Hi, I'd like you to take on a floor-standing gantry robot that meters, mixes and dispenses two-part glue, for potting electronics and doming labels. The buyer is a rental firm. Their units go to a new workshop every few weeks, get run by people who have never seen one, and come back with glue set where it shouldn't be. So if glue hardens in the mixer, the user has to be working again in five minutes without tools. A cut in power or air must never drop the head or leave glue running. We'd build 150 a year, at under €10,000 each.

It should cover 500 x 500 mm with 100 mm of height, at 500 mm/s across and 150 mm/s up and down, and come back to a point within 0.1 mm. The vertical axis is rated for 5 kg and the table for 300 N. Customers set the ratio anywhere from 1:1 to 10:1 by volume. The usual job is 4:1 at 10 g/s, with resin up to 3 Pa s, and the head has to work at 10 bar. Glue comes from the customer's own open pails, about 300 mm high, on the floor at the right. Some shops are cold in winter.

Sites give us 220 V, 50 Hz, single phase, and we may draw 1,000 W; shop air is 0.5 to 0.7 MPa. Pails aside, it must fit in 1,450 mm wide, 1,200 deep and 1,800 high, and weigh under 250 kg. Two people should be able to roll it off a tail lift and stand it level on a poor floor.

# The design

**Loads to design for**

I plan on 2 m/s² for the axes. I estimate the bridge at 17 kg, the carriage at 5 and the head with its slide at 4, and put the rated 5 kg on top. So Y moves 31 kg, X 14 kg and Z 9 kg.

**Moving glue without spilling it**

1. *The table stands still and a bridge moves over it.* A moving table would be simpler, but at 2 m/s² fresh glue in a tray tilts by 12° (atan 2/9.81). The uprights pass through a channel at each side of the table to a cross plate below.

2. *One motor pulls both sides of the bridge.* The guide blocks of each rail stand only 80 mm apart, so with one belt 0.01 mm of give becomes 0.05 mm at an upright 395 mm out. A cross shaft drives two belts instead. Y needs 31 x 2 = 62 N plus friction, against 120 N rated. A 60 mm turn of belt gives 500 mm/s at 500 rpm. Four size 20 blocks, each good for over 10 kN, carry about 300 N.

3. *X and Z share one aluminium extrusion.* It holds rail and drive, and 150 x (0.77 + 0.29) m is 159 m a year from one die. X needs 28 N of its 100 N. The beam's two 5 x 55 mm flanges alone give 1.24 x 10⁶ mm⁴, so 14 kg at mid-span bends it by less than 0.02 mm. One 15 mm rail saves cost, but takes up to 14 x 9.81 x 0.162 = 22 N m in roll.

4. *Z has a ball screw and a braked motor.* A belt on a 19 mm pulley would need 0.84 N m just to hold 88 N; a screw of 10 mm lead needs 0.14 N m. Lifting takes 9 x (9.81 + 2) = 106 N of 300 N. The screw would run back without power, so the motor has a 1 N m brake, worth about 630 N at the nut.

**Any ratio, and no glue left to set**

5. *Each component has its own gear pump and motor.* Pumps geared together fix the ratio, and piston pumps pause to refill. The pumps give 9 and 2.4 cc a turn. At 90 rpm that is 13.5 and 3.6 cc/s; 10 g/s at 4:1 takes about 50 rpm from both. At 15 bar the larger needs 1.5 MPa x 9 cc / 2π = 2.1 N m, against 9. Geared induction motors with speed feedback cost less than servos.

6. *A driven mixer, thrown away when it sets.* A static mixer depends on the flow to fold the glue, and a thin hardener at 10:1 tends to streak. Here about 6 cc stands among a rotor's blades, so glue stays there 0.6 s and gets some 30 turns at 3,000 rpm. Tube and rotor come off together under one nut, after four turns by hand. Solvent, then air, flushes the passages above.

7. *Air opens the glue valves and springs shut them.* A 22 mm piston gives 190 N at 0.5 MPa, against a spring of 74 N shut and 97 N open. The poppet shuts upward and is nearly balanced: 15 bar pushes it open with 19 N at most.

8. *Pressure is limited twice.* A sensor stops both pumps at 12 bar, and a relief valve returns glue to the inlet at 15. Pumps and delivery hoses are rated for 30 bar, the mixer's shaft seal for 20.

**A cabinet that travels**

9. *The frame is welded from 40 x 40 x 2 tube.* Bolted profile could slip in a van. Welding pulls tube out of line, so the Y rails sit on pads milled afterwards. If one table stringer took all 300 N at mid-span with free ends, it would bend 0.33 mm at 20 MPa.

10. *Feet for work, casters for moving.* The casters hang 5 mm clear; winding up the four M16 feet puts the machine on its wheels.

11. *Electrics hang under the deck, on the right wall.* The deck roofs them, and 8 mm collars round its three cable holes keep spills out. A low rim of 1.5 mm would not do at the chain's hole either, as its cables too lead down to the 220 V plate. The stop button drops drives, pumps and heaters; the brake bites and the valves shut.

12. *Cables run in chains; hoses don't.* Side by side the hoses need 2 x 12 + 2 x 6 + 2 x 4 = 44 mm, and the chain has 31 inside. They roll in a loop beside it and arch to the head, where a blocked one can be changed by itself. The X chain bends at 38 mm, 7.6 diameters of a 5 mm cable, so it needs chain-rated cable.

**Making 150 a year**

- Frame: tube sawn and drilled in jigs, welded, pads milled, powder coated.
- Doors, panels, console and brackets: laser cut, and bent where they need it, with no press tools.
- Bearing blocks, carriages, manifold, valve bodies and cylinders: milled from 6061 and anodised.
- Shafts, rods and pistons: turned, and ground where seals run.
- Bought: rails, screw, belts, motors, pumps, mixers, controls, hoses.

**Assembly and service**

1. Weld and coat the frame; fit feet and casters.
2. Fit Y rails, motor, cross shaft, idlers and belts, then the cross plate.
3. Add deck and table; lower the uprights through the channels.
4. Build the X module on the bench and bolt it on; build Z on its carriage.
5. Leak test the head on the bench, then hang it.
6. Fit chains, pumps, console, wired plate, doors, panels and the pendant's holder; run the hoses.
7. Test earth and stop circuit, then prime.

The Y belts are tensioned with a key from behind, through holes in the rear panel. A hatch opens the console, and both doors swing 135°.

**Check against the brief**

- Mixer changed in five minutes without tools: one hand nut; to be timed, with glue set round the shaft's end.
- Power or air lost: missed in one case. The valves shut, but the brake holds the head through a short belt, so a broken belt would let it drop. A brake of the same 1 N m must therefore sit on the ball screw itself; the screw's longer end, a stand over the belt hood and the brake's lead are to be worked out. It is open while the drives run, so a belt that breaks then still drops the head, behind the guard. To catch it, a sensor on the screw must make the brake bite once the screw turns without the motor.
- €10,000: not costed. The shared extrusion, single X rail, open-loop steppers and induction motors serve it.
- Travel: met, 500 x 500 x 110 mm clear of the buffers. The teach pendant stands in a holder on the deck's front edge: beside the work area the table has 127 mm, of which half the mixer takes 7, and the pendant is 124 wide.
- Speeds: the forces suffice; to be tested at full load.
- 0.1 mm: to be tested. Roll of the single X rail is the doubt, and without encoders a lost step shows only at the next homing; if any is lost at full load, the axes need closed-loop steppers.
- 5 kg on Z: met, 106 N of 300 N, and 22 N m on two X blocks that take over 100 each.
- 300 N on the table: the frame holds it, at 20 MPa of its steel's 235. At the sides the 8 mm bed overhangs its stringers by 207 mm, so its sag there is to be tested.
- Ratios: the speeds allow them; at 10:1 the pumps give 13.5 and 1.35 cc/s, at 1:1 3.6 cc/s each. That leaves out slip, which the speed pulses don't show: shots with a thin hardener are to be weighed, and the set-points corrected.
- 10 g/s at 3 Pa s: to be tested. I expect suction to set the limit near 3.8 Pa s; at 10 Pa s the flow falls to a few g/s.
- Pails: the height is met, a 435 mm wand with a strainer reaches over a 300 mm rim. But the model stands both wands in one pail, where resin and hardener would set; a second pail and its hose's run are still to be drawn.
- Air from 0.5 MPa: met, 190 N against 126: the spring's 97, and 29 from glue at 15 bar on the 5 mm rod.
- 10 bar: to be proved in the leak test, rod seals above all.
- Cold shops: missed. Each pump has a 60 W heater, which warms 8 g/s by only about 4 K, so the pails must be kept warm. That takes a thermostatic heating band round each, run before work and in its pauses, and locked off while drives or pumps need the power. Its wattage is to be worked out, and whether the glue stays warm through a long run is to be tested.
- 1,000 W: with the pails' heating bands off, rated loads add up to 350 + 108 + 120 + 240 = 818 W; losses to be measured. The 240 W is what the pump motors give, not what they draw, so the 182 W left may not do. If so, the pump heaters must be locked off while the pumps run at full load.
- Size: met as drawn without the guard, about 1,300 x 1,050 x 1,530 mm over screws, pendant holder, hose arch and the X chain at its left end. The arch rises as the carriage goes right; its highest point is to be worked out. The guard must fit in the 150 mm left in width, the 150 in depth and what the larger casters and the risen arch leave in height.
- Mass: budgeted at 180 kg; my group estimates come nearer 200. Either is under 250, but guard, larger casters, travel locks and all else still to be added must share the 50 kg that the higher one leaves; to be weighed.
- Rolling and levelling: rolling is missed, levelling to be tried. Each caster has a brake, without which the machine would have to stand on its feet on the tail lift, but 50 mm wheels will catch in gaps. It needs braked casters with larger wheels, sized for the lift's gaps; they raise the machine, which has 270 mm to spare as drawn, so it needs longer feet too, and the pumps' suction must be tested at the new height. In a van only belts and buffers hold bridge and carriage, so both need travel locks.
- Guard: missed. Nothing guards the moving bridge, and newcomers can't be left to find a fence or light curtain. The machine must bring its own guard, with a front door that stops the drives before a hand gets in; its size, mass and cost are still to be added. The model below has none of the changes that I still ask for: the brake on the ball screw and its sensor, the second pail, the pails' heating bands, the larger casters with longer feet, the travel locks, and the guard. It can't be released without them.

design.py (build123d, millimetres) builds the pieces and their assembly, and ends with product, the parts list, where each made piece names the folder of its shop programs. Part 1 of 6:

FILE: design.py
"""Floor-standing gantry robot that meters, mixes and dispenses two-part glue."""
import math
from functools import cache
from itertools import product as combinations

from build123d import *


RIGHT, LEFT, BACK, FRONT, UP, DOWN = (1, 0, 0), (-1, 0, 0), (0, 1, 0), (0, -1, 0), (0, 0, 1), (0, 0, -1)
CUT = Mode.SUBTRACT
BOTH = (-1, 1)


def grid(xs, ys, zs):
    """All points with these coordinates; a single number stands for itself."""
    return list(combinations(*[v if isinstance(v, (list, tuple)) else [v] for v in (xs, ys, zs)]))


def pair(half, middle=0):
    return (middle - half, middle + half)


def row(first, step, count):
    return [first + k * step for k in range(count)]


# ---- Fasteners
PITCH = {3: 0.5, 4: 0.7, 5: 0.8, 6: 1, 8: 1.25}
CLEARANCE = {3: 3.4, 4: 4.5, 5: 5.5, 6: 6.6, 8: 9}
COUNTERBORE = {3: 6, 4: 8, 5: 9.5, 6: 11, 8: 14}
CAP_HEAD = {3: 5.5, 4: 7, 5: 8.5, 6: 10, 8: 13}
BUTTON_HEAD = {3: (5.7, 1.65), 4: (7.6, 2.2), 5: (9.5, 2.75), 6: (10.5, 3.3)}
HEX_KEY = {3: 2.5, 4: 3, 5: 4, 6: 5, 8: 6}
TAPPING_PILOT, RIVET_NUT_D, LEAD_IN = 3.3, 7, 0.4
SHEET_BREAK, PLATE_BREAK = 0.2, 0.3  # cut edges that a hand meets are broken by so much
DOWEL_D, DOWEL_L, DOWEL_TIGHT, DOWEL_FREE, DOWEL_DEPTH = 5, 12, 4.98, 5.03, 7  # round and diamond pins, ground to m6

# ---- Cabinet: welded square tube
WIDTH, DEPTH = 1280, 1000
TUBE, TUBE_WALL, TUBE_R = 40, 2, 4
FRAME_Z0, FRAME_Z1 = 85, 755
LONG_RAIL, SIDE_RAIL = WIDTH - 2 * TUBE, DEPTH - 2 * TUBE
OPENING_H = FRAME_Z1 - FRAME_Z0 - 2 * TUBE
LOW_Z, HIGH_Z = FRAME_Z0 + TUBE / 2, FRAME_Z1 - TUBE / 2
EDGE_X, EDGE_Y = (TUBE / 2, WIDTH - TUBE / 2), (TUBE / 2, DEPTH - TUBE / 2)
DOOR_POST_X = 538
CORNER_L, CORNER_W, CORNER_T = 200, 100, 8
CASTER_AT, CASTER_HOLES, CASTER_H, CASTER_TRAIL, CASTER_WHEEL = (160, 46), (23, 23), 72, 28, 50
FOOT_D, FOOT_STEM, FOOT_NUT_H = 66, 16, 8
PANEL_T, PANEL_LAP = 0.8, 30  # side and rear panels
PANEL_Z = (FRAME_Z0 + FRAME_Z1) / 2
SIDE_SCREWS, REAR_SCREWS = (-400, 0, 400), (-540, -180, 180, 540)
FLOOR_W = (LONG_RAIL - TUBE) / 2
FAN_AT, FAN_SCREW, INLET_AT, STUD_AT = (-340, 130), 52.5, (460, -220), (400, -220)  # on the rear panel
SIDE_STUD = (200, -265)

# ---- Doors
DOOR_T, DOOR_DEPTH, DOOR_GAP, DOOR_SWING = 1.2, 19, 2.5, 135
DOOR_H = OPENING_H - 2 * DOOR_GAP
DOOR_W = (DOOR_POST_X - 1.5 * TUBE - 2 * DOOR_GAP, WIDTH - DOOR_POST_X - 1.5 * TUBE - 2 * DOOR_GAP)
DOOR_Y, DOOR_STUD = 1, (50, 11)  # set back, so that the lock's cam clears the post; earth stud
PIVOT_IN, PIVOT_Y, PIVOT_L = 18, 9, 10  # pin hinges
PIVOT_X = (TUBE + DOOR_GAP + PIVOT_IN, WIDTH - TUBE - DOOR_GAP - PIVOT_IN)
LOCK_X, LOCK_D, LOCK_FLATS = pair(73, DOOR_POST_X), 19, 16

# ---- Table and deck
TABLE_W, TABLE_Z, SKIN_T, SKIN_LIP, BED_T = 830, 830, 1, 18, 8
TABLE_X, BED_Z = TABLE_W / 2, TABLE_Z - SKIN_T - BED_T
CHANNEL_W, CHANNEL_END, TRIM_T = 38, 50, 1.5
TRIM_SCREWS = pair(400)
STRINGER_X = pair(150, TABLE_X)
BED_SCREWS = (-300, -100, 100, 300)
SKIN_SCREWS = grid((-347, 0, 347), pair(470), 0)
DECK_X0, DECK_T = 832, 8
DECK_Z = FRAME_Z1 + DECK_T
DECK_SCREW_X = (860, 1200)
DECK_EARTH, CLIP_X = (1160, 780), 648
GROMMETS, GROMMET_D, GROMMET_COLLAR = [(857, 205), (1110, 200), (1140, 670)], 40, 8  # a collar keeps spills out
LOOM_Y, LOOM_D, LOOM_TAB = 574, 21, 18  # the leads from under the table cross the cabinet in three P-clips

# ---- Profile rails: width, height, screw, head's depth; blocks: width, length, height, hole pattern, screw
RAIL = {15: (15, 15, 4, 5.3), 20: (20, 17.5, 5, 8.5)}  # HGR15, HGR20
GUIDE = {15: (34, 61.4, 28, (26, 26), 4), 20: (44, 77.5, 30, (36, 32), 5)}  # HGH15CA, HGH20CA
RAIL_PITCH, SHOULDER, NIPPLE, NIPPLE_Z = 60, 3, (8, 12), 24  # the datum edge of a rail, and the grease nipple of an HGH20CA
BUFFER, Z_BUFFER, X_SPACER, STOP_LINE = (10, 15), (10, 25), 50, 9  # they leave room for a finger at each end
SWITCH_SCREWS = grid(6.5, 0, pair(9.5))
FLAG_T, FLAG_REACH, Z_FLAG_REACH, FLAG_SCREWS = 1.5, 38, 18, grid(0, 9, (-18, -9))

# ---- Steppers (NEMA 23), 3 mm pitch belts, idlers
NEMA, NEMA_SCREW, NEMA_PILOT, NEMA_FLANGE, SHAFT_D, SHAFT_L = 57, 23.57, 38.1, 5, 8, 30
PULLEY_D, PULLEY_TEETH, BELT_PITCH, BELT_W, BELT_T = 19, 20, 3, 15, 1.2  # a belt is drawn as its back, without teeth
FORK_W, FORK_SLOT, FORK_BACK, FORK_FOOT, FORK_LOCK, TAKE_UP = 28, 19.1, 32, 30, 23, 10
FORK_THROAT, FORK_SLIDE, CLIP_GROOVE, FLAT = 14, 12, 0.8, 0.5
ANCHOR_L, ANCHOR_T, ANCHOR_REACH, BELT_GROOVE = 40, 17, 30, BELT_W + 0.5
CLAMP_SCREWS, ANCHOR_SIDE, ANCHOR_SCREWS = (pair(13), pair(10.2)), (pair(5.5), -ANCHOR_T / 2), (pair(13), -22)

# ---- Y axis, under the table
Y_RANGE = (-506, 6)  # 500 of work, and an overrun to each buffer
Y_RAIL_X, Y_RAIL_L, Y_RAIL_MID, Y_RAIL_Z, Y_RAIL_HOLES = pair(265, TABLE_X), 690, 515, 730.5, 12
PAD_W, PAD_T, PAD_L, BEARER_L = 30, 15.5, 760, 956
Y_BUFFER, STOP_AT_END, STOP_H, STOP_AXIS, STOP_SCREWS = (15, 25), 346, 46, 38.5, pair(8)
Y_BLOCK_Y, Y_BELT = 40, 210
Y_SHAFT_Y, Y_SHAFT_Z, Y_IDLER_Y, Y_MOTOR_L = 95, 734, 890, 76
DRIVE_PAD_L, DRIVE_PAD_T = 420, 10
DRIVE_FACE = TUBE + DRIVE_PAD_T
FOOT_T, ROOT_R, PILLOW_T, PILLOW_SEAT = 12, 4, 32, 28
MOUNT_SCREWS, PILLOW_SCREWS, PILLOW_H = (-56, -42, 20), (-52, pair(12)), 40
MOUNT_DOWELS, PILLOW_DOWELS, DRIVE_DOWEL_L = [(-49, FOOT_T, 13), (8, FOOT_T, -13)], grid(-41, FOOT_T, pair(13)), 20  # reamed through foot and pad, with the shafts set in line
GUARD_T, GUARD_W, GUARD_H, GUARD_SCREWS = 2, 46, 26, grid(0, 15, pair(7))
HALF_SHAFT_X, HALF_SHAFT_L, PILLOW_X = 69, 150, 193.5
Y_SWITCH_X = 112

# ---- Bridge
BRIDGE_L, BRIDGE_Y = 820, 765
CROSS_Z, CROSS_W, CROSS_T = Y_RAIL_Z + GUIDE[20][2], 130, 15
LEG_T, LEG_W, SHOE_L, SHOE_H = 30, 70, 120, 48.5
LEG_X = (BRIDGE_L - LEG_T) / 2
SHOE_SCREWS, LEG_SCREWS, SHOE_DOWELS = pair(48), pair(15), pair(29)
CHEEK_T, CHEEK_H, CHEEK_SCREWS = 5, 116, ((-36, -12), (40, 96))  # heights from the foot of the upright
END_SCREWS, END_DOWELS = (12, 34), (23, 54)  # behind the beam's front
END_SINK = 57

# ---- Linear modules. X and Z share one extrusion: x runs along it, y back from its cover, z across
MODULE_W, MODULE_D, MODULE_WALL, MODULE_LIP, MODULE_FLOOR, MODULE_SEAT = 100, 70, 5, 15, 62, 42
COVER_W, COVER_T, COVER_SCREWS, COVER_FLUTES, FLUTE = 80, 3, pair(20), (*pair(10), *pair(30)), (3, 0.3)
RAIL_LINE, DRIVE_LINE, BELT_LINE, SCREW_LINE, SWITCH_LINE = 22, -15, 44, 38, 31.5
PORTS = [(64.5, -44), (56, 9), (46.5, 43)]  # end screws
CAR_L, CAR_W, CAR_FACE, CAR_BACK, CAR_RIB, RIB_LINE, CAR_BLOCK = 125, 104, 4, 14, 11, 46.5, 31.5
CAR_TOP = -3
BEAM_Z, END_T = 1089, 25
BEAM_L, BEAM_Y = BRIDGE_L - 2 * END_T, BRIDGE_Y - LEG_W / 2
LEG_Z = CROSS_Z + CROSS_T + SHOE_H
LEG_H = BEAM_Z - MODULE_W / 2 - LEG_Z
HEAD_X, X_RANGE = 360, (-202.5, 312.5)
X_RAIL_L, X_RAIL_HOLES, X_IDLER, X_MOTOR, X_SWITCH = 650, 11, FORK_BACK + TAKE_UP, 738, 40
X_HOUSING_L, X_NOSE_D, X_NOSE_L, X_SHAFT_L, X_COUPLING_Z = 50, 28, 16.5, 21, -41.5
Z_BODY_SCREWS, Z_BODY_DOWEL = (-26, 36), -8
Z_TOP, Z_BODY_L, Z_TOP_T, Z_FOOT_T, Z_RANGE = 1260, 291, 15, 10, (-112, 4)  # on the lower buffer the nozzle stands 1 over the table
Z_FRONT = BEAM_Y + CAR_TOP - MODULE_D
Z_SLIDE, Z_RAIL_L, Z_RAIL_MID, Z_RAIL_HOLES, Z_SWITCH = 91.5, 250, 150, 4, 14.5
Z_LEAD, Z_MOTOR_Y, Z_EAR_T, Z_SHAFT_D, Z_BELT_W, Z_PULLEY_UP = 10, 104, 6, 6.35, 9, 4.5
Z_EAR_END, Z_TAKE_UP, Z_DOWELS = Z_MOTOR_Y + 33, 2.5, [(46.5, 22), (66, -22)]
Z_SLOT = CLEARANCE[4] + 2 * Z_TAKE_UP
NUT_BLOCK_L, NUT_SCREWS, NUT_BLOCK_SCREWS = 32, (pair(13.9, SCREW_LINE), pair(8, DRIVE_LINE)), (8, pair(12, DRIVE_LINE))
HOOD_L, HOOD_W, HOOD_H, HOOD_T, HOOD_Y, KEEPER = 120, 62, 25, 1, 78, 14
HOOD_POSTS = grid(-Z_TOP_T, 66, pair(19, DRIVE_LINE))
BOX_SCREWS = grid((39, 87), 45, -MODULE_W / 2)

# ---- Cable chains
CHAIN_W, CHAIN_H, CHAIN_WALL, CHAIN_PITCH, CHAIN_SCREWS = 36, 18, 2.5, 20, (8, 20)
X_CHAIN_Y, X_CHAIN_START, X_CHAIN_RUN, X_CHAIN_R, X_CHAIN_RISE, X_CHAIN_TAIL = 55, 730, 625, 38, 105, 150
Y_CHAIN_X, Y_CHAIN_START, Y_CHAIN_RUN, Y_CHAIN_R, Y_CHAIN_TAIL = 857, 285, 585, 60, 40
BRACKET_T = 4
HOSE_X, HOSE_CLIPS_Y, HOSE_LOOP_Y = 905, (650, 900), 915  # the hoses roll in a loop beside the Y chain, between a clip on the deck and one on the bridge
GLUE_HOSE_D, BUNDLE_D = 12, 25
HOSE_ARCH = [(882, 828, 965), (853, 800, 1118), (839, 780, 1237), (817, 755, 1343), (768, 730, 1433), (699, 705, 1481), (606, 680, 1507), (504, 655, 1495)]

# ---- Mixing head, about the mixer's axis at the manifold's top
HEAD_Y, HEAD_Z = 610, 1086
HEAD_PLATE_T, HEAD_PLATE_Z, SLIDE_DOWEL = 10, (-44, 94), 24
SLIDE_SCREWS = pair(27, SLIDE_DOWEL)
SLIDE_Z = Z_TOP - Z_SLIDE - HEAD_Z
SPINE_W, SPINE_Y, SPINE_T, SPINE_TOP = 57, 26, 8, 75
SPINE_SCREWS = (pair(19.5), (24, 54))
MANIFOLD_L, MANIFOLD_H, MANIFOLD_NOSE = 115, 25, 33
PASSAGE_Z, OUTLET_X, OUTLET_D, DRAIN_D = -8, 6.5, 2.2, 7
SOCKET_D, SOCKET_DEPTH, NUT_D, NUT_PITCH, NUT_THREAD = 22, 12, 25, 1.5, 6
NUT_L, NUT_GRIP, NUT_BORE = 18, 26, 16.5
MIXER_Z = SOCKET_DEPTH - MANIFOLD_H
SPINE_TIES, MOTOR_PLATE_T, MIXER_MOTOR_D, MIXER_MOTOR_L, MIXER_MOTOR_SCREWS = pair(22), 12, 54, 112, pair(14)
HOUSING_H, HOUSING_FLANGE, HOUSING_SCREWS = 30, 4, [(v, v) for v in pair(11.5)]
BEARING_SINK, SNAP_RING, SNAP_GROOVE = 2.5, (13.4, 1.3, 0.8), 0.9  # the mixer's bearings lie under a snap ring SB 13: its groove's diameter, its width and thickness
COUPLING_Z, COUPLING_L, COUPLING_HUB = HOUSING_H + 0.5, 25, 8.5  # both shafts end in the beam coupling's hubs, and leave its beams free to flex
MIXER_SEAT_Z, SNAP_Z = HOUSING_H - BEARING_SINK - 10, HOUSING_H - BEARING_SINK + 0.1
VALVE_X, VALVE_W, VALVE_D, VALVE_H, CYLINDER_H, VALVE_SCREWS = 43.5, 28, 46, 35, 61, pair(17.5)
MIXER_MOTOR_SINK, CYLINDER_SINK = 6.5, 44  # counterbores
GLUE_PORT_Z, AIR_PORT_Y, AIR_PORT_Z, VENT_Z = 14, 8, 42, 15
ROD_D, SEAL_LIP, SEAL_D, SEAL_H, PILOT_D, PILOT_H = 5, 4.5, 9, 3, 12, 2
BORE_D, PISTON_Z, PISTON_H, STROKE = 22, 61, 10, 3  # 190 N at 0.5 MPa
PLUG_D, PLUG_THREAD, PLUG_NECK, PLUG_SEAT, PLUG_GROOVE = 24, 5, 22.4, 24.8, 2  # M24 x 1, and room for a greased O-ring 22 x 1.5
RING_LEAD, RING_ANGLE = 1.5, 15  # an O-ring's lead-in to ISO 3601-2
RING_SLOPE, PLUG_SEAT_DEPTH = math.tan(math.radians(RING_ANGLE)), RING_LEAD + PLUG_GROOVE
PLUG_L = PLUG_SEAT_DEPTH + PLUG_THREAD
POPPET_D, WAIST_D, SEAT_BORE, SEAT_CONE, POPPET_POCKET = 7, 3, 5.2, 0.6, (10, 11)
SPRING_WIRE, SPRING_D, SPRING_COILS, SPRING_FREE, SPRING_L = 1.6, 14, 4.5, 26.5, 17  # 74 N shut, 97 N open
SEAT_D = PILOT_D + 0.1  # tight in valve body and manifold
SEAT_DEPTH, SEAT_RING = 3.2, (16, 1.15)  # room for an O-ring 13 x 1.5
PISTON_ROOT, PISTON_GROOVE = 18.5, 2.6  # squeezes a greased O-ring 18.5 x 2 by an eighth
MIXER_L, MIXER_D = 130, 14
MIXER_SPIGOT, MIXER_FLANGE, ROTOR_TIP, DRIVE_END = (18.5, 2.6), 6, -106, 4.5

# ---- Metering pumps
PUMP_X, PUMP_Y = 1025, (470, 730)
POST_D, POST_THREAD, STAND_L, POST_L, PUMP_PLATE, PUMP_PLATE_T, BOLT_R = 18, 17, 165, 90, 140, 12, 52
SPIGOT_SEAT, SPIGOT_H = 8.5, 2  # the bolt holes of a 90 mm gearhead
PUMP_Z = DECK_Z + STAND_L
GEARHEAD_Z, GEARHEAD_H = PUMP_Z + PUMP_PLATE_T + POST_L, 65
POSTS = [(BOLT_R, 0), (0, BOLT_R), (-BOLT_R, 0), (0, -BOLT_R)]
OUTPUT_OFFSET, OUTPUT_WAY = 18, 135  # the shaft of a 90 mm parallel-shaft gearhead (5GU) stands off its middle, toward one side
OUTPUT_AT = Vector(OUTPUT_OFFSET, 0).rotate(Axis.Z, OUTPUT_WAY)
POST_FEET, PUMP_PLATE_AT = [(x - OUTPUT_AT.X, y - OUTPUT_AT.Y) for x, y in POSTS], (5, -5)  # from the pump's axis
PUMP_MODULE, PUMP_TEETH, PUMP_H, PUMP_W, PUMP_GEAR_W = 2, 14, 80, 70, (25.6, 6.8)  # 9 and 2.4 cc a turn
PUMP_CENTRES = PUMP_MODULE * PUMP_TEETH
PUMP_SCREWS, PUMP_EARTH = ((-22, 50), pair(25)), (50, 25)
ELBOW_REACH, ELBOW_LEG = 47, 45
RELIEF_W, RELIEF_L, RELIEF_AT, SENSOR_AT, SENSOR_L, RETURN_D, RETURN_TAIL, OUTLET_REACH, OUTLET_LEG = 28, 60, 20, 40, 45, 12, 32, 20, 34
HEATER_T, HEATER_PLATE_T, HEATER_SCREWS, CUT_OUT, HEATER_LEAD = 2, 3, (pair(30), pair(21)), (24, 30), 11
SOLENOID_AT, REGULATOR_AT, FLUSH_VALVE_AT, VESSEL_AT = (1200, 780), (1200, 900), (1215, 625), (1195, 435)
SOLENOIDS = dict(zip(("solvent", "purge", "valve a", "valve b"), row(-30, 20, 4)))
SOLENOID_SCREWS, REGULATOR_SCREWS, FLUSH_VALVE_SCREWS, VESSEL_SCREWS, TRAY_T = (0, pair(50)), (pair(36), 0), (0, pair(30)), (0, pair(80)), 0.6
PAIL_AT, PAIL_D, PAIL_H, PAIL_RIM = (1695, 672), 296, 300, 3
WAND_D, WAND_WALL, WAND_L = 16, 1.5, 435
STRAINER_D, STRAINER_L, STRAINER_T, STRAINER_NECK, STRAINER_MESH = 30, 55, 0.5, 15, 0.4  # over each wand's inlets
WANDS = [(100, 50), (-30, 120)]  # the way each leans, and how far past the pail's middle its foot stands

# ---- Console
CONSOLE_X0, CONSOLE_D, CONSOLE_FRONT, CONSOLE_SLOPE, CONSOLE_T = 888, 290, 101, 148, 1.5
CONSOLE_W, CONSOLE_H = WIDTH - CONSOLE_X0, CONSOLE_FRONT + CONSOLE_SLOPE
CONSOLE_BARS, CONSOLE_BAR_T, CONSOLE_SCREWS, CONSOLE_STUD = (30, 317), 6, (70, 230), (250, 40)
HATCH_AT, HATCH, HATCH_LAP, HATCH_T, HATCH_STUD = (178, 88), (170, 120), 14, 1, (40, -40)  # in the right side
SCREEN_AT, SCREEN_CUT = (118, 117), (192, 138)
THERMO_AT, THERMO_CUT = [(279, 156), (355, 156)], (45, 45)
STOP_AT, SELECTOR_AT, BUTTON_HOLE = (279, 74), (355, 74), 22.3
BUTTONS_AT, TOWER_AT = [(x, 205) for x in row(40, 52, 3)], (174, 245)
SPEED_AT, SPEED_CUT = [(264, 232), (342, 232)], (52, 81)
TOWER_D, TOWER_POLE, TOWER_BODY, TOWER_LENS = 50, 233, 114, 44
TOWER_SCREWS = [(25 * math.cos(math.radians(a)), 25 * math.sin(math.radians(a))) for a in row(90, 120, 3)]
HOLDER_AT, PENDANT_BACK, PENDANT_H = (845, 0), -3, 30  # the pendant stands in its holder, in front of the table's edge
HOLDER_T, HOLDER_W, HOLDER_LIP, HOLDER_SLOT, HOLDER_FOOT, HOLDER_SCREWS = 3, 84, 20, 36, (-11, 39, 64), (pair(12, 14), 52)  # its foot passes between table and console

# ---- Electrical plate: on the right wall just inside the door, roofed by the deck and clear of what drips off the table
PLATE_Y, PLATE_W, PLATE_H, PLATE_T, PLATE_BAR_T, PLATE_SCREWS = 320, 500, 560, 2, 5, (pair(236), pair(265))
DRIVER, SUPPLY_48, SUPPLY_24, CONTROLLER = (34, 106, 76), (215, 100, 30), (129, 90, 30), (150, 90, 35)
DRIVERS_AT = [(x, 209) for x in row(-190, 50, 4)]
SUPPLY_48_AT, SUPPLY_24_AT, CONTROLLER_AT, BOARD_AT = (110, 209), (150, 40), (-140, 40), (10, 40)
DUCT_Y, DUCT_L, DUCT_W, DIN_Y, RAIL_SCREWS = (125, -45), 440, 36, -130, pair(210)
BOARD, BOARD_T, BOARD_SCREWS, BOARD_LIFT = (110, 80), 1.6, (pair(50), pair(35)), 8
BOARD_PLUGS = {"y home": -20, "x home": 0, "z home and brake": 20, "valves": 42, "supply": -20, "controller": 0, "plc": 40}  # each faces a slot of a duct
EARTH_AT, EARTH_BAR_AT, EARTH_BAR_L, FRAME_EARTH, CLINCH_D = (-200, -240), (0, -240), 110, -288, 5.4
UNDER_DECK, OVER_FLOOR, CLEAR_OF_UNITS = 690, 145, 100
DIN_UNITS = {"breaker": (196, 36, 80, 70), "mains": (150, 50, 50, 45), "contactor": (99, 45, 78, 85), "ssr": (40, 18, 80, 80), "relay": (17, 23, 90, 95),
             "plc": (-62, 130, 90, 75), "head": (-173, 84, 50, 45)}  # place, width, height, depth

# ---- Frames of the sub-assemblies
BRIDGE = Pos(TABLE_X, BRIDGE_Y, CROSS_Z)
X_MODULE = Pos(TABLE_X - BEAM_L / 2, BEAM_Y, BEAM_Z)
X_CAR = Pos(HEAD_X, BEAM_Y, BEAM_Z)
Z_MODULE = Plane((HEAD_X, Z_FRONT, Z_TOP), x_dir=DOWN, z_dir=RIGHT).location
Z_CAR = Z_MODULE * Pos(Z_SLIDE, 0, 0)
HEAD = Pos(HEAD_X, HEAD_Y, HEAD_Z)
VALVES = [HEAD * Rot(0, 0, turn) * Pos(VALVE_X, 0, 0) for turn in (180, 0)]
PUMPS = [Pos(PUMP_X, y, PUMP_Z) * Pos(OUTPUT_AT) for y in PUMP_Y]
CONSOLE = Pos(CONSOLE_X0, 0, DECK_Z)
SLOPE = Pos(0, 0, CONSOLE_FRONT) * Rot(45, 0, 0)
CONSOLE_TOP = Pos(0, 0, CONSOLE_H)
PLATE = Plane((WIDTH - TUBE - PLATE_BAR_T - PLATE_T, PLATE_Y, PANEL_Z), x_dir=FRONT, z_dir=LEFT).location
REAR = Plane((WIDTH / 2, DEPTH + PANEL_T, PANEL_Z), x_dir=RIGHT, z_dir=FRONT).location
SIDES = [Plane((0, DEPTH / 2, PANEL_Z), x_dir=FRONT, z_dir=LEFT).location, Plane((WIDTH, DEPTH / 2, PANEL_Z), x_dir=BACK, z_dir=RIGHT).location]


# ================================================================ Features
def seats(points, out, sink=0):
    """A place at each point, sunk into the work, with its z axis along out."""
    return [Plane(Vector(p) - Vector(out) * sink, z_dir=out).location for p in points]


def frame(origin, x, z):
    return Plane(origin, x_dir=x, z_dir=z).location


def within(frames, places):
    """The places, repeated in each frame."""
    return [f * p for f in (frames if isinstance(frames, list) else [frames]) for p in places]


def block(x, y, z, mode=Mode.ADD):
    with Locations((min(x), min(y), min(z))):
        Box(abs(x[1] - x[0]), abs(y[1] - y[0]), abs(z[1] - z[0]), align=Align.MIN, mode=mode)


def bosses(points, out, d, height):
    with Locations(*seats(points, out)):
        Cylinder(d / 2, height, align=(Align.CENTER, Align.CENTER, Align.MIN))


def holes(points, out, d, depth):
    with Locations(*seats(points, out)):
        Cylinder(d / 2, depth, align=(Align.CENTER, Align.CENTER, Align.MAX), mode=CUT)


def cones(points, out, d, small, depth, sink=0):
    with Locations(*seats(points, out, sink)):
        Cone(small / 2, d / 2, depth, align=(Align.CENTER, Align.CENTER, Align.MAX), mode=CUT)


def drilled(points, out, d, depth):
    """Blind holes that end in the drill's point."""
    holes(points, out, d, depth)
    cones(points, out, d, 0, d / 2 * math.tan(math.radians(20)), depth)


def tapped(points, out, m, depth, pitch=None):
    """Blind threads, with the tap drill three pitches deeper."""
    pitch = pitch or PITCH[m]
    drilled(points, out, round(m - pitch, 1), depth + 3 * pitch)
    holes(points, out, m, depth)


def counterbored(points, out, m, depth, sink):
    holes(points, out, CLEARANCE[m], depth)
    holes(points, out, COUNTERBORE[m], sink)


def countersunk(points, out, m, depth):
    holes(points, out, CLEARANCE[m], depth)
    cones(points, out, 2.24 * m, CLEARANCE[m], (2.24 * m - CLEARANCE[m]) / 2)


def fitted(points, out, d, depth):
    """Reamed or bored seats with a lead-in."""
    holes(points, out, d, depth)
    cones(points, out, d + 2 * LEAD_IN, d, LEAD_IN)


def dowel_holes(points, out, d, beyond=1):
    drilled(points, out, 4.8, DOWEL_DEPTH + beyond)
    fitted(points, out, d, DOWEL_DEPTH)


def prism(corners, plane, length, radius=0, mode=Mode.ADD):
    """A polygon on the plane, with rounded corners, extruded along its normal."""
    with BuildSketch(plane, mode=Mode.PRIVATE) as section:
        Polygon(*corners, align=None)
        if radius:
            fillet(section.vertices(), radius)
    extrude(section.sketch, length, dir=plane.z_dir, mode=mode)


def slab(w, h, radius, z, at=(0, 0), mode=Mode.ADD, plane=Plane.XY):
    """A rounded rectangle between two heights over the plane."""
    with BuildSketch(plane.offset(z[0]), mode=Mode.PRIVATE) as section:
        with Locations(at):
            RectangleRounded(w, h, radius) if radius else Rectangle(w, h)
    extrude(section.sketch, z[1] - z[0], dir=plane.z_dir, mode=mode)


def slots(points, length, w, z, turn=0, plane=Plane.XY):
    with BuildSketch(plane.offset(z[0]), mode=Mode.PRIVATE) as section:
        with Locations(*points):
            SlotOverall(length, w, rotation=turn)
    extrude(section.sketch, z[1] - z[0], dir=plane.z_dir, mode=CUT)


def hexagon(flats, z, mode=Mode.ADD):
    with BuildSketch(Plane.XY.offset(z[0]), mode=Mode.PRIVATE) as section:
        RegularPolygon(flats / 2, 6, major_radius=False)
    extrude(section.sketch, z[1] - z[0], dir=UP, mode=mode)


def turned(outline, mode=Mode.ADD):
    """A body of revolution about z, from (diameter, z) corners."""
    with BuildSketch(Plane.XZ, mode=Mode.PRIVATE) as section:
        Polygon(*[(d / 2, z) for d, z in outline], align=None)
    revolve(section.sketch, Axis.Z, mode=mode)


def seam(d, z, w=0.8):
    """The line where two round parts of a housing meet."""
    turned([(d - 1, z), (d + 1, z), (d + 1, z + w), (d - 1, z + w)], CUT)


def folded(corners, t, plane, span):
    """Sheet bent at a radius of one thickness. corners: its outer face, turning left; span: along the plane's normal."""
    outer = [Vector(c) for c in corners]
    normals = [(b - a).normalized().rotate(Axis.Z, 90) for a, b in zip(outer, outer[1:])]
    mitres = [normals[0], *[(a + b) / (1 + a.dot(b)) for a, b in zip(normals, normals[1:])], normals[-1]]
    inner, centres = [p + m * t for p, m in zip(outer, mitres)], [p + m * 2 * t for p, m in zip(outer, mitres)][1:-1]
    with BuildSketch(plane.offset(span[0]), mode=Mode.PRIVATE) as section:
        with BuildLine():
            for points, radius in ((outer, 2 * t), (inner, t)):
                start = points[0]
                for centre, before, after in zip(centres, normals, normals[1:]):
                    Line(start, centre - before * radius)
                    RadiusArc(centre - before * radius, start := centre - after * radius, -radius)
                Line(start, points[-1])
            Line(outer[0], inner[0])
            Line(outer[-1], inner[-1])
        make_face()
    extrude(section.sketch, span[1] - span[0], dir=plane.z_dir)


def pan(w, h, depth, t):
    """A tray with four flanges and open corners: its face lies on z = 0, the flanges rise."""
    relief = 2 * t + 0.3
    folded([(-w / 2, depth), (-w / 2, 0), (w / 2, 0), (w / 2, depth)], t, Plane.XZ, pair(h / 2 - relief))
    folded([(-h / 2, depth), (-h / 2, 0), (h / 2, 0), (h / 2, depth)], t, Plane.YZ, pair(w / 2 - relief))


def filed(bent):
    """A folded piece, with both ends broken by a file, as no cutter follows them up a flange."""
    with BuildPart() as piece:
        add(bent)
        chamfer(piece.edges().filter_by(Axis.Z).group_by(SortBy.LENGTH)[-1], SHEET_BREAK)
    return piece.part


def flat_at(points, z=0):
    return [(x, y, z) for x, y in points]


# ================================================================ Cabinet
def tube(length):
    """Square tube along x, about its middle."""
    slab(TUBE, TUBE, TUBE_R, pair(length / 2), plane=Plane.YZ)
    slab(TUBE - 2 * TUBE_WALL, TUBE - 2 * TUBE_WALL, TUBE_R - TUBE_WALL, pair(length / 2), mode=CUT, plane=Plane.YZ)


def wall_holes(xs, out, d, across=0):
    """Holes through one wall of a tube."""
    holes([(x, out[1] * TUBE / 2 + across, out[2] * TUBE / 2) for x in xs], out, d, TUBE_WALL + 1)


def vented_tube(length):
    with BuildPart() as piece:
        tube(length)
        wall_holes([0], BACK, 4)  # vent for welding
    return piece.part


def make_tall_post():
    return vented_tube(BED_Z - FRAME_Z0)


def make_post():
    return vented_tube(FRAME_Z1 - FRAME_Z0)


def make_door_post():
    return vented_tube(OPENING_H)


def make_table_stub():
    return vented_tube(BED_Z - FRAME_Z1)


def loom_tube(length):
    """The pilot hole for a P-clip vents it for welding."""
    with BuildPart() as piece:
        tube(length)
        wall_holes([LOOM_Y + LOOM_TAB - DEPTH / 2], DOWN, TAPPING_PILOT)
    return piece.part


def make_cross_rail():
    return loom_tube(SIDE_RAIL)


def make_bearer():
    return loom_tube(BEARER_L)


def from_middle(xs):
    return [x - WIDTH / 2 for x in xs]


def make_front_sill():
    with BuildPart() as piece:
        tube(LONG_RAIL)
        wall_holes(from_middle(PIVOT_X), UP, RIVET_NUT_D, DOOR_Y + PIVOT_Y - TUBE / 2)
    return piece.part


def make_front_header():
    with BuildPart() as piece:
        tube(LONG_RAIL)
        wall_holes(from_middle(PIVOT_X), DOWN, RIVET_NUT_D, DOOR_Y + PIVOT_Y - TUBE / 2)
        wall_holes(from_middle(DECK_SCREW_X), UP, RIVET_NUT_D)
        wall_holes(from_middle([CLIP_X + 10]), BACK, TAPPING_PILOT)
    return piece.part


def rear_rail():
    tube(LONG_RAIL)
    wall_holes(REAR_SCREWS, BACK, TAPPING_PILOT)


def make_rear_sill():
    with BuildPart() as piece:
        rear_rail()
    return piece.part


def make_rear_header():
    with BuildPart() as piece:
        rear_rail()
        wall_holes(from_middle(DECK_SCREW_X), UP, RIVET_NUT_D)
        holes(grid(from_middle(pair(Y_BELT, TABLE_X)), TUBE / 2, Y_SHAFT_Z - HIGH_Z), BACK, 11, TUBE)  # for the belts' tension screws
    return piece.part


def make_side_rail():
    with BuildPart() as piece:
        tube(SIDE_RAIL)
        wall_holes(SIDE_SCREWS, BACK, TAPPING_PILOT)
    return piece.part


def make_channel_rail():
    with BuildPart() as piece:
        tube(SIDE_RAIL)
        wall_holes(SIDE_SCREWS, BACK, TAPPING_PILOT)
        wall_holes(TRIM_SCREWS, UP, TAPPING_PILOT)
    return piece.part


def make_floor_rail():
    return vented_tube(SIDE_RAIL)


def make_table_rail():
    with BuildPart() as piece:
        tube(TABLE_W - 2 * TUBE)
        wall_holes(BED_SCREWS, UP, RIVET_NUT_D)
    return piece.part


def caster_holes(z):
    return grid(pair(CASTER_HOLES[0]), pair(CASTER_HOLES[1]), z)


def make_corner_plate():
    """Closes the post and carries a foot and a caster; turned over for the other hand."""
    with BuildPart() as piece:
        prism([(0, 0), (CORNER_L, 0), (CORNER_L, CORNER_W), (0, CORNER_W)], Plane.XY.offset(-CORNER_T / 2), CORNER_T, TUBE_R)
        holes([(TUBE / 2, TUBE / 2, CORNER_T / 2)], UP, FOOT_STEM + 1.5, CORNER_T)
        holes([Vector(p) + Vector(CASTER_AT) for p in caster_holes(CORNER_T / 2)], UP, 6, CORNER_T)
    return piece.part


def make_floor_sheet():
    with BuildPart() as piece:
        slab(FLOOR_W, SIDE_RAIL, 2, (0, 1))
    return piece.part


def make_door_stop():
    with BuildPart() as piece:
        slab(16, 40, 1, (0, 4))
    return piece.part


def panel_screws(xs, z=PANEL_T):
    return grid(xs, pair(HIGH_Z - PANEL_Z), z)


def make_side_panel():
    with BuildPart() as piece:
        slab(SIDE_RAIL + 2 * PANEL_LAP, OPENING_H + 2 * PANEL_LAP, 3, (0, PANEL_T))
        holes(panel_screws(SIDE_SCREWS), UP, 5.5, PANEL_T)
        slots(grid(pair(45), row(-230, 14, 6), 0), 70, 5, (0, PANEL_T))  # air inlet
        holes(flat_at([SIDE_STUD]), DOWN, CLEARANCE[4], PANEL_T)  # earth stud, kept free of paint
    return piece.part


def fan_screws(z):
    return grid(pair(FAN_SCREW, FAN_AT[0]), pair(FAN_SCREW, FAN_AT[1]), z)


def make_rear_panel():
    with BuildPart() as piece:
        slab(LONG_RAIL + 2 * PANEL_LAP, OPENING_H + 2 * PANEL_LAP, 3, (0, PANEL_T))
        holes(panel_screws(REAR_SCREWS), UP, 5.5, PANEL_T)
        holes(fan_screws(PANEL_T), UP, CLEARANCE[4], PANEL_T)
        slots(grid(pair(24, FAN_AT[0]), row(FAN_AT[1] - 40, 10, 9), 0), 42, 5, (0, PANEL_T))
        holes(grid(from_middle(pair(Y_BELT, TABLE_X)), Y_SHAFT_Z - PANEL_Z, 0), DOWN, 11, PANEL_T)  # for the key that tensions the Y belts
        slab(32, 24, 1, (0, PANEL_T), INLET_AT, CUT)  # IEC 60320 C20 inlet
        holes(flat_at([STUD_AT]), DOWN, CLEARANCE[4], PANEL_T)  # earth stud, kept free of paint
    return piece.part


def door_stud(k):
    return ((2 * k - 1) * (DOOR_W[k] / 2 - PIVOT_IN - DOOR_STUD[0]), DOOR_H / 2, DOOR_STUD[1])


def door(k):
    """k: 0 left, 1 right. The face lies on z = 0; x runs as in the cabinet."""
    hand = 2 * k - 1
    pivot = hand * (DOOR_W[k] / 2 - PIVOT_IN)
    with BuildPart() as piece:
        pan(DOOR_W[k], DOOR_H, DOOR_DEPTH, DOOR_T)
        holes([(pivot, DOOR_H / 2, PIVOT_Y)], BACK, 6.3, DOOR_T)
        holes([(pivot, -DOOR_H / 2, PIVOT_Y)], FRONT, 6.3, DOOR_T)
        holes([door_stud(k)], BACK, 4, DOOR_T)  # earth stud, kept free of paint
        with BuildSketch():
            with Locations((LOCK_X[k] - PIVOT_X[k] + pivot, 0)):
                Circle(LOCK_D / 2 + 0.15)
                Rectangle(LOCK_FLATS + 0.3, 30, mode=Mode.INTERSECT)
        extrude(amount=DOOR_T, mode=CUT)
    return piece.part


def make_left_door():
    return door(0)


def make_right_door():
    return door(1)


# ================================================================ Table and deck
def channels(z):
    """The two ways in which the uprights travel."""
    for side in BOTH:
        slab(2 * CHANNEL_W, DEPTH - 2 * CHANNEL_END, 3, z, (side * TABLE_W / 2, 0), CUT)


def bed_screws(z):
    return grid(BED_SCREWS, pair(DEPTH / 2 - TUBE / 2), z)


def make_bed():
    with BuildPart() as piece:
        slab(TABLE_W, DEPTH - 4, 2, (0, BED_T))
        channels((0, BED_T))
        countersunk(bed_screws(BED_T), UP, 5, BED_T)
        holes(SKIN_SCREWS, DOWN, 4, BED_T)
    return piece.part


def bent_table_skin():
    with BuildPart() as piece:
        folded([(DEPTH / 2 + SKIN_T, SKIN_T - SKIN_LIP), (DEPTH / 2 + SKIN_T, SKIN_T), (-DEPTH / 2 - SKIN_T, SKIN_T), (-DEPTH / 2 - SKIN_T, SKIN_T - SKIN_LIP)],
               SKIN_T, Plane.YZ, pair(TABLE_W / 2))
        channels((0, SKIN_T))
        holes(SKIN_SCREWS, DOWN, 5, SKIN_T)
    return piece.part


def make_table_skin():
    return filed(bent_table_skin())


def bent_channel_trim():
    with BuildPart() as piece:
        folded([(-8, 0), (TUBE / 2, 0), (TUBE / 2, TABLE_Z - FRAME_Z1)], TRIM_T, Plane.YZ, pair(DEPTH / 2 - CHANNEL_END - 0.5))
        holes(grid(TRIM_SCREWS, 0, 0), DOWN, 5, TRIM_T)
    return piece.part


def make_channel_trim():
    return filed(bent_channel_trim())


def pump_stands(z):
    return grid(pair(BOLT_R), pair(BOLT_R), z)


def y_chain_screws(z):
    return grid(Y_CHAIN_X, [Y_CHAIN_START + s for s in CHAIN_SCREWS], z)


def screws_of(at, pattern, z):
    """The screws of a unit that stands on the deck."""
    return [Vector(p) + Vector(at) for p in grid(*pattern, z)]


def console_screws(z):
    return grid([CONSOLE_X0 + x for x in CONSOLE_BARS], CONSOLE_SCREWS, z)


def make_deck():
    """Carries console, pumps, air valves and the flush vessel; x and y run as in the cabinet."""
    units = [(SOLENOID_AT, SOLENOID_SCREWS), (REGULATOR_AT, REGULATOR_SCREWS), (FLUSH_VALVE_AT, FLUSH_VALVE_SCREWS), (VESSEL_AT, VESSEL_SCREWS), (HOLDER_AT, HOLDER_SCREWS)]
    with BuildPart() as piece:
        slab(WIDTH - DECK_X0, DEPTH, TUBE_R, (0, DECK_T), ((WIDTH + DECK_X0) / 2, DEPTH / 2))
        countersunk(grid(DECK_SCREW_X, EDGE_Y, DECK_T), UP, 5, DECK_T)
        holes([Vector(p) + Vector(PUMP_X, y) + OUTPUT_AT for y in PUMP_Y for p in pump_stands(0)] + console_screws(0), DOWN, 7, DECK_T)
        holes(y_chain_screws(0) + [p for unit in units for p in screws_of(*unit, 0)] + flat_at([DECK_EARTH, (HOSE_X - LOOM_TAB, HOSE_CLIPS_Y[0])]), DOWN, 4, DECK_T)
        holes(flat_at(GROMMETS[1:]), DOWN, GROMMET_D, DECK_T)
        holes(flat_at(GROMMETS[:1]), DOWN, GROMMET_D - 10, DECK_T)
    return piece.part


# ================================================================ Y axis
def rail_holes(count, middle=0):
    return row(middle - RAIL_PITCH * (count - 1) / 2, RAIL_PITCH, count)


def make_rail_pad():
    """Welded on a bearer; seats and shoulders of both pads are then milled in one set-up, and drilled in line."""
    with BuildPart() as piece:
        block(pair(PAD_L / 2), pair(PAD_W / 2), (-PAD_T, 0))
        block(pair(Y_RAIL_L / 2), (RAIL[20][0] / 2, PAD_W / 2), (0, SHOULDER))
        holes(grid(rail_holes(Y_RAIL_HOLES), 0, 0), UP, 5, PAD_T)
        holes(grid(pair(STOP_AT_END + PAD_W / 2), STOP_SCREWS, 0), UP, 6, PAD_T)
    return piece.part


def make_stop_block():
    """Stands at a rail's end, and holds a buffer toward the cross plate, which comes from -x."""
    with BuildPart() as piece:
        block((0, PAD_W), pair(PAD_W / 2), (0, STOP_H))
        holes(grid(PAD_W / 2, STOP_SCREWS, STOP_H), UP, CLEARANCE[6], STOP_H)
        tapped([(0, 0, STOP_AXIS)], LEFT, 4, 10)
        drilled([(0, 0, NIPPLE_Z)], LEFT, NIPPLE[0] + 3, 10)  # room for the guide block's grease nipple while the buffer gives
    return piece.part


def make_switch_lug():
    with BuildPart() as piece:
        slab(2 * (Y_RAIL_X[0] - PAD_W / 2 - Y_SWITCH_X), 30, 1, (-6, 0))
        holes([(z, -x, 0) for x, _, z in SWITCH_SCREWS], UP, 3, 6)
    return piece.part


def pillow_screws(y):
    return grid(PILLOW_SCREWS[0], y, PILLOW_SCREWS[1])


def make_drive_pad():
    with BuildPart() as piece:
        block(pair(DRIVE_PAD_L / 2), (0, DRIVE_PAD_T), pair(PILLOW_H / 2))
        holes(grid(MOUNT_SCREWS, 0, 0) + [(side * (PILLOW_X + x), y, z) for side in BOTH for x, y, z in pillow_screws(0)], FRONT, 6, DRIVE_PAD_T)
        pins = MOUNT_DOWELS + [(side * (PILLOW_X + x), y, z) for side in BOTH for x, y, z in PILLOW_DOWELS]
        fitted([(x, DRIVE_PAD_T, z) for x, _, z in pins], BACK, DOWEL_TIGHT, DRIVE_PAD_T)
    return piece.part


def make_idler_shelf():
    """About the idler's axis; the belt comes from +x."""
    back = -FORK_BACK - TAKE_UP - 4
    with BuildPart() as piece:
        folded([(back, 12), (back, -FORK_FOOT - 4), (20, -FORK_FOOT - 4)], 4, Plane.XZ, pair(Y_RAIL_X[1] - TABLE_X - Y_BELT - TUBE / 2))
        holes([(back, 0, 0)], LEFT, CLEARANCE[5], 4)
        slots([(-FORK_LOCK + 3, 0)], FORK_SLIDE, CLEARANCE[5], (-FORK_FOOT - 4, -FORK_FOOT))
    return piece.part


def nema_screws(middle=(0, 0)):
    return list(combinations(pair(NEMA_SCREW, middle[0]), pair(NEMA_SCREW, middle[1])))


def l_section(foot, wall, reach, height):
    """A foot on y = 0 and a wall across x, with a round root."""
    with BuildSketch(Plane.XY.offset(-height / 2), mode=Mode.PRIVATE) as section:
        Polygon((foot, 0), (wall[1], 0), (wall[1], reach), (wall[0], reach), (wall[0], FOOT_T), (foot, FOOT_T), align=None)
        fillet(section.vertices().sort_by_distance((wall[0], FOOT_T, 0))[0], ROOT_R)
    extrude(section.sketch, height, dir=UP)


def make_y_motor_mount():
    face, axis = Y_MOTOR_L / 2, Y_SHAFT_Y - DRIVE_FACE
    with BuildPart() as piece:
        l_section(-face - 30, (face, face + 10), axis + 30, 60)
        counterbored(grid(MOUNT_SCREWS, FOOT_T, 0), BACK, 6, FOOT_T, 4)
        fitted([(x, 0, z) for x, _, z in MOUNT_DOWELS], FRONT, DOWEL_FREE, FOOT_T)
        holes([(face + 10, axis, 0)], RIGHT, NEMA_PILOT + 0.1, 10)
        holes([(face + 10, y, z) for y, z in nema_screws((axis, 0))], RIGHT, 4, 10)
    return piece.part


def make_pillow_block():
    """Holds two 608 bearings, parted by a sleeve, beside a pulley."""
    axis = Y_SHAFT_Y - DRIVE_FACE
    with BuildPart() as piece:
        l_section(PILLOW_SCREWS[0] - 12, (-PILLOW_T, 0), axis + 16, PILLOW_H)
        holes(pillow_screws(FOOT_T), BACK, CLEARANCE[6], FOOT_T)
        fitted([(x, 0, z) for x, _, z in PILLOW_DOWELS], FRONT, DOWEL_FREE, FOOT_T)
        holes([(0, axis, 0)], RIGHT, 18, PILLOW_T)
        fitted([(0, axis, 0)], RIGHT, 21.98, PILLOW_SEAT)
        tapped(GUARD_SCREWS, RIGHT, 4, 8)
    return piece.part


def make_pulley_guard():
    """Keeps fingers that reach through the slot under the table out of the belt's nip."""
    with BuildPart() as piece:
        folded([(GUARD_H, GUARD_W / 2), (0, GUARD_W / 2), (0, -GUARD_W / 2), (GUARD_H, -GUARD_W / 2)], GUARD_T, Plane.XZ, (-75, -4))
        block((0, 2 * GUARD_T + 1), (28, 75), pair(GUARD_W / 2), CUT)
        holes(GUARD_SCREWS, LEFT, CLEARANCE[4], GUARD_T)
    return piece.part


def shaft_flat(d, z):
    """A flat for a set screw, toward +x."""
    block((d / 2 - FLAT, d), pair(d), z, CUT)


HALF_SHAFT_STEPS = (14, PILLOW_X - PILLOW_SEAT - HALF_SHAFT_X)
HALF_SHAFT_FLATS = [(0, HALF_SHAFT_STEPS[0] - 3), (HALF_SHAFT_STEPS[1] + PILLOW_SEAT + 1, HALF_SHAFT_L)]


def make_cross_shaft():
    (a, b), end, d = HALF_SHAFT_STEPS, HALF_SHAFT_L, SHAFT_D - 0.01
    with BuildPart() as piece:
        turned([(0, 0), (d - 1, 0), (d, 0.5), (d, a), (11, a), (12, a + 0.5), (12, b - 0.5), (11, b), (d, b), (d, end - 0.5), (d - 1, end), (0, end)])
        for span in HALF_SHAFT_FLATS:
            shaft_flat(SHAFT_D, span)
    return piece.part


def make_idler_fork():
    """About the idler's axis, which lies along y; the belt comes from +x."""
    with BuildPart() as piece:
        block((-FORK_BACK, 11), pair(FORK_W / 2), (-FORK_FOOT, 11))
        block((-FORK_THROAT, 11), pair(FORK_SLOT / 2), (-FORK_FOOT, 11), CUT)
        holes([(0, FORK_W / 2, 0)], BACK, 6.02, FORK_W)
        cones([(0, FORK_W / 2, 0)], BACK, 6.02 + 2 * LEAD_IN, 6.02, LEAD_IN)
        holes([(-FORK_BACK, 0, 0)], LEFT, 5, FORK_BACK - FORK_THROAT)
        tapped([(-FORK_LOCK, 0, -FORK_FOOT)], DOWN, 5, 12)
    return piece.part


CLIP_AT = FORK_W / 2 + 0.1


def make_idler_pin():
    half = [(5, 16.8), (5.99, 16.3), (5.99, CLIP_AT + CLIP_GROOVE), (5, CLIP_AT + CLIP_GROOVE), (5, CLIP_AT), (5.99, CLIP_AT)]
    with BuildPart() as piece:
        turned([(0, 16.8), *half, *[(d, -z) for d, z in half[::-1]], (0, -16.8)])
    return piece.part

def make_belt_anchor():
    """The belt's two ends lie in its groove, under the clamp plate. X takes it by its side; Y by its back, with screws from below."""
    with BuildPart() as piece:
        block(pair(ANCHOR_L / 2), (-ANCHOR_REACH, 14), (-ANCHOR_T, 0))
        block(pair(ANCHOR_L / 2), pair(BELT_GROOVE / 2), (-BELT_T, 0), CUT)
        counterbored(grid(*CLAMP_SCREWS, -ANCHOR_T), DOWN, 3, ANCHOR_T, 5.5)
        tapped(grid(ANCHOR_SIDE[0], -ANCHOR_REACH, ANCHOR_SIDE[1]), FRONT, 4, 9)
        holes(grid(*ANCHOR_SCREWS, -ANCHOR_T), DOWN, CLEARANCE[5], ANCHOR_T)
    return piece.part


def home_flag(reach):
    """Its foot lies on a carriage's end; the blade passes through the switch at z = 0."""
    with BuildPart() as piece:
        folded([(0, -22), (0, FLAG_T / 2), (-reach, FLAG_T / 2)], FLAG_T, Plane.XZ, (-33, -4.5))
        block((14 - reach, 0), (19, 33), (-22, 1), CUT)
        holes(FLAG_SCREWS, RIGHT, CLEARANCE[3], FLAG_T)
    return piece.part


def make_home_flag():
    return home_flag(FLAG_REACH)


def make_z_flag():
    return home_flag(Z_FLAG_REACH)


# ================================================================ Bridge
def y_block_screws(z):
    along, across = GUIDE[20][3]
    return [p for x in Y_RAIL_X for y in pair(Y_BLOCK_Y) for p in grid(pair(across / 2, x - TABLE_X), pair(along / 2, y), z)]


def y_anchor_screws(z):
    return grid(pair(Y_BELT + ANCHOR_SCREWS[1]), ANCHOR_SCREWS[0], z)


Y_FLAG = frame((Y_SWITCH_X - TABLE_X, CROSS_W / 2, CAR_BACK), FRONT, RIGHT)


def make_cross_plate():
    with BuildPart() as piece:
        slab(BRIDGE_L, CROSS_W, 5, (0, CROSS_T))
        for x in (-112, 0, 112):
            slab(96, 70, 12, (0, CROSS_T), (x, 0), CUT)
        counterbored(y_block_screws(CROSS_T), UP, 5, CROSS_T, 8.5)
        holes(y_anchor_screws(CROSS_T), UP, 5, CROSS_T)
        holes(grid(pair(LEG_X), SHOE_SCREWS, CROSS_T), UP, 8, CROSS_T)
        fitted(grid(pair(LEG_X), SHOE_DOWELS, CROSS_T), UP, DOWEL_FREE, CROSS_T)
        tapped([(Y_FLAG * Pos(p)).position for p in FLAG_SCREWS], BACK, 3, 6)
    return piece.part


def make_upright_shoe():
    """Its face toward the table is +x."""
    with BuildPart() as piece:
        slab(LEG_T, SHOE_L, 1, (0, SHOE_H))
        block((LEG_T / 2 - CHEEK_T, LEG_T / 2), pair(LEG_W / 2 + 0.5), (0, SHOE_H), CUT)
        tapped(grid(LEG_T / 2 - CHEEK_T, 0, [SHOE_H + z for z in CHEEK_SCREWS[0]]), RIGHT, 5, 12)
        counterbored(grid(0, SHOE_SCREWS, SHOE_H), UP, 8, SHOE_H, 21.5)
        counterbored(grid(0, LEG_SCREWS, 0), DOWN, 8, SHOE_H, 22.5)
        fitted(grid(0, SHOE_DOWELS, SHOE_H), UP, DOWEL_TIGHT, SHOE_H)
    return piece.part


Y_BRACKET_Z = DECK_Z + 2 * Y_CHAIN_R
Y_BRACKET_SCREWS = grid(LEG_T / 2, pair(18), Y_BRACKET_Z - 22 - LEG_Z)


def upright(inward):
    """inward: the way along x to the table."""
    seat = inward * (LEG_T / 2 - CHEEK_T)
    with BuildPart() as piece:
        block(pair(LEG_T / 2), pair(LEG_W / 2), (0, LEG_H))
        block((seat, inward * LEG_T / 2), pair(LEG_W / 2), (0, CHEEK_H + 0.5), CUT)
        tapped(grid(seat, 0, CHEEK_SCREWS[1]), (inward, 0, 0), 5, 12)
        tapped(grid(0, LEG_SCREWS, 0), DOWN, 8, 16)
        dowel_holes(grid(0, SHOE_DOWELS, 0), DOWN, DOWEL_FREE)
        tapped(grid(0, [y - LEG_W / 2 for y in END_SCREWS], LEG_H), UP, 6, 14)
        dowel_holes(grid(0, [y - LEG_W / 2 for y in END_DOWELS], LEG_H), UP, DOWEL_TIGHT)
        if inward < 0:
            tapped(Y_BRACKET_SCREWS, RIGHT, 4, 8)
    return piece.part


def make_left_upright():
    return upright(1)


def make_right_upright():
    return upright(-1)


def cheek_screws():
    return grid(CHEEK_SCREWS[0] + CHEEK_SCREWS[1], 0, CHEEK_T)


def make_upright_cheek():
    """Lies flush in the inner faces of shoe and upright, and splices them; x runs upward."""
    with BuildPart() as piece:
        block((0.5 - SHOE_H, CHEEK_H), pair(LEG_W / 2), (0, CHEEK_T))
        countersunk(cheek_screws(), UP, 5, CHEEK_T)
    return piece.part


def y_bracket_holes(z):
    end = Y_CHAIN_START + Y_CHAIN_RUN - Y_CHAIN_TAIL - BRIDGE_Y
    return grid(Y_CHAIN_X - TABLE_X - BRIDGE_L / 2, [end + s for s in CHAIN_SCREWS], z)


def make_y_chain_bracket():
    """Narrow where it passes the console, from which it keeps 35 everywhere."""
    x, y = HOSE_X - TABLE_X - BRIDGE_L / 2, HOSE_CLIPS_Y[1] - BRIDGE_Y
    with BuildPart() as piece:
        folded([(28, 0), (0, 0), (0, -32)], BRACKET_T, Plane.XZ, (-58, 30))
        prism([(10, 58), (28, 58), (64, 67), (x + 14, 116), (x + 14, y + 12), (x - 26, y + 12), (x - 26, 91), (10, 91)], Plane.XY.offset(-BRACKET_T), BRACKET_T)
        holes([(0, y, z + LEG_Z - Y_BRACKET_Z) for _, y, z in Y_BRACKET_SCREWS], LEFT, CLEARANCE[4], BRACKET_T)
        holes(y_bracket_holes(0) + [(x - LOOM_TAB, y, 0)], UP, 4, BRACKET_T)
    return piece.part


# ================================================================ X and Z modules
def module_section(stock=0):
    """The extrusion: a channel for the drive beside a closed box that carries the rail against a shoulder. stock: what is milled off the rail's seat and shoulder."""
    edge, wall, ledge, (near, far) = MODULE_W / 2, MODULE_W / 2 - MODULE_WALL, MODULE_SEAT - SHOULDER, pair(RAIL[15][0] / 2, RAIL_LINE)
    seat = [(MODULE_SEAT, far), (MODULE_SEAT - stock, far)] * bool(stock) + [(MODULE_SEAT - stock, near + stock), (ledge, near + stock), (ledge, 4)]
    outline = [(MODULE_LIP, -edge), (MODULE_D, -edge), (MODULE_D, edge), (MODULE_LIP, edge), (MODULE_LIP, wall), (MODULE_SEAT, wall), *seat,
               (MODULE_FLOOR, 4), (MODULE_FLOOR, -34), (59, -34), (59, -wall), (MODULE_LIP, -wall)]
    return outline, [(51, 14), (65, 14), (65, 44), (51, 44)]


def switch_screws(at):
    return [Vector(p) + Vector(at, MODULE_SEAT, SWITCH_LINE) for p in SWITCH_SCREWS]


def ports(x):
    return [(x, y, z) for y, z in PORTS]


def module_body(length, rail, switch):
    outline, void = module_section()
    prism(outline, Plane.YZ, length)
    prism(void, Plane.YZ, length, mode=CUT)
    tapped(ports(0), LEFT, 5, 13)
    tapped(ports(length), RIGHT, 5, 13)
    holes(grid(rail, MODULE_SEAT, RAIL_LINE), FRONT, 4, 10)
    holes(switch_screws(switch), FRONT, 3, 10)
    holes([(switch - 10, MODULE_D, SWITCH_LINE)], BACK, 7, MODULE_D - MODULE_SEAT)  # way for the switch's lead


def x_chain_screws(z):
    return grid([X_CHAIN_START - s for s in CHAIN_SCREWS], X_CHAIN_Y, z)


def make_beam():
    car = HEAD_X - X_MODULE.position.X
    with BuildPart() as piece:
        module_body(BEAM_L, rail_holes(X_RAIL_HOLES, BEAM_L / 2), X_SWITCH)
        fitted([(X_MOTOR, MODULE_D, DRIVE_LINE)], BACK, X_NOSE_D + 0.1, MODULE_D - MODULE_FLOOR)
        tapped([(x, MODULE_D, z) for x, z in nema_screws((X_MOTOR, DRIVE_LINE))], BACK, 4, 6.5)
        holes(x_chain_screws(MODULE_W / 2), UP, 4, 7)
        holes(grid([car + x for x in CLAMP_SCREWS[0]], [BELT_LINE + y for y in CLAMP_SCREWS[1]], -MODULE_W / 2), DOWN, 6.5, MODULE_WALL)  # for the driver
        slots([(X_IDLER - FORK_LOCK + 3, BELT_LINE)], FORK_SLIDE, CLEARANCE[5], (-MODULE_W / 2, MODULE_WALL - MODULE_W / 2))
    return piece.part


X_COLLAR, X_PULLEY_END, X_COUPLING_SCREWS = X_NOSE_L - PILLOW_SEAT, X_NOSE_L + 25.5, [X_COUPLING_Z + z for z in (4, 21)]
X_SHAFT_FLATS = [(X_COUPLING_Z + 13, X_COLLAR - 6), (X_PULLEY_END - 8, X_PULLEY_END)]


def make_x_drive_housing():
    """Between beam (z = 0) and motor: two 608 bearings take the belt's pull off the motor's shaft, and the coupling turns behind them."""
    nose, back = [(0, 0, X_NOSE_L)], [(0, 0, -X_HOUSING_L)]
    with BuildPart() as piece:
        slab(NEMA, NEMA, 4, (-X_HOUSING_L, 0))
        bosses([(0, 0, 0)], UP, X_NOSE_D, X_NOSE_L)
        holes(nose, UP, 18, X_NOSE_L + X_HOUSING_L)
        fitted(nose, UP, 21.98, PILLOW_SEAT)
        holes(back, DOWN, 28, X_HOUSING_L + X_COLLAR - 3.5)
        fitted(back, DOWN, NEMA_PILOT + 0.1, 2)
        holes(flat_at(nema_screws()), UP, CLEARANCE[4], X_HOUSING_L)
        holes(grid(NEMA / 2, 0, X_COUPLING_SCREWS), RIGHT, 5.5, NEMA / 2)  # for the coupling's screws and their key
    return piece.part


def make_x_drive_shaft():
    low, (a, b), top, d = X_SHAFT_FLATS[0][0], (X_COLLAR - 4, X_COLLAR), X_PULLEY_END, SHAFT_D - 0.01
    with BuildPart() as piece:
        turned([(0, low), (d - 1, low), (d, low + 0.5), (d, a), (11, a), (12, a + 0.5), (12, b - 0.5), (11, b), (d, b), (d, top - 0.5), (d - 1, top), (0, top)])
        for span in X_SHAFT_FLATS:
            shaft_flat(SHAFT_D, span)
    return piece.part
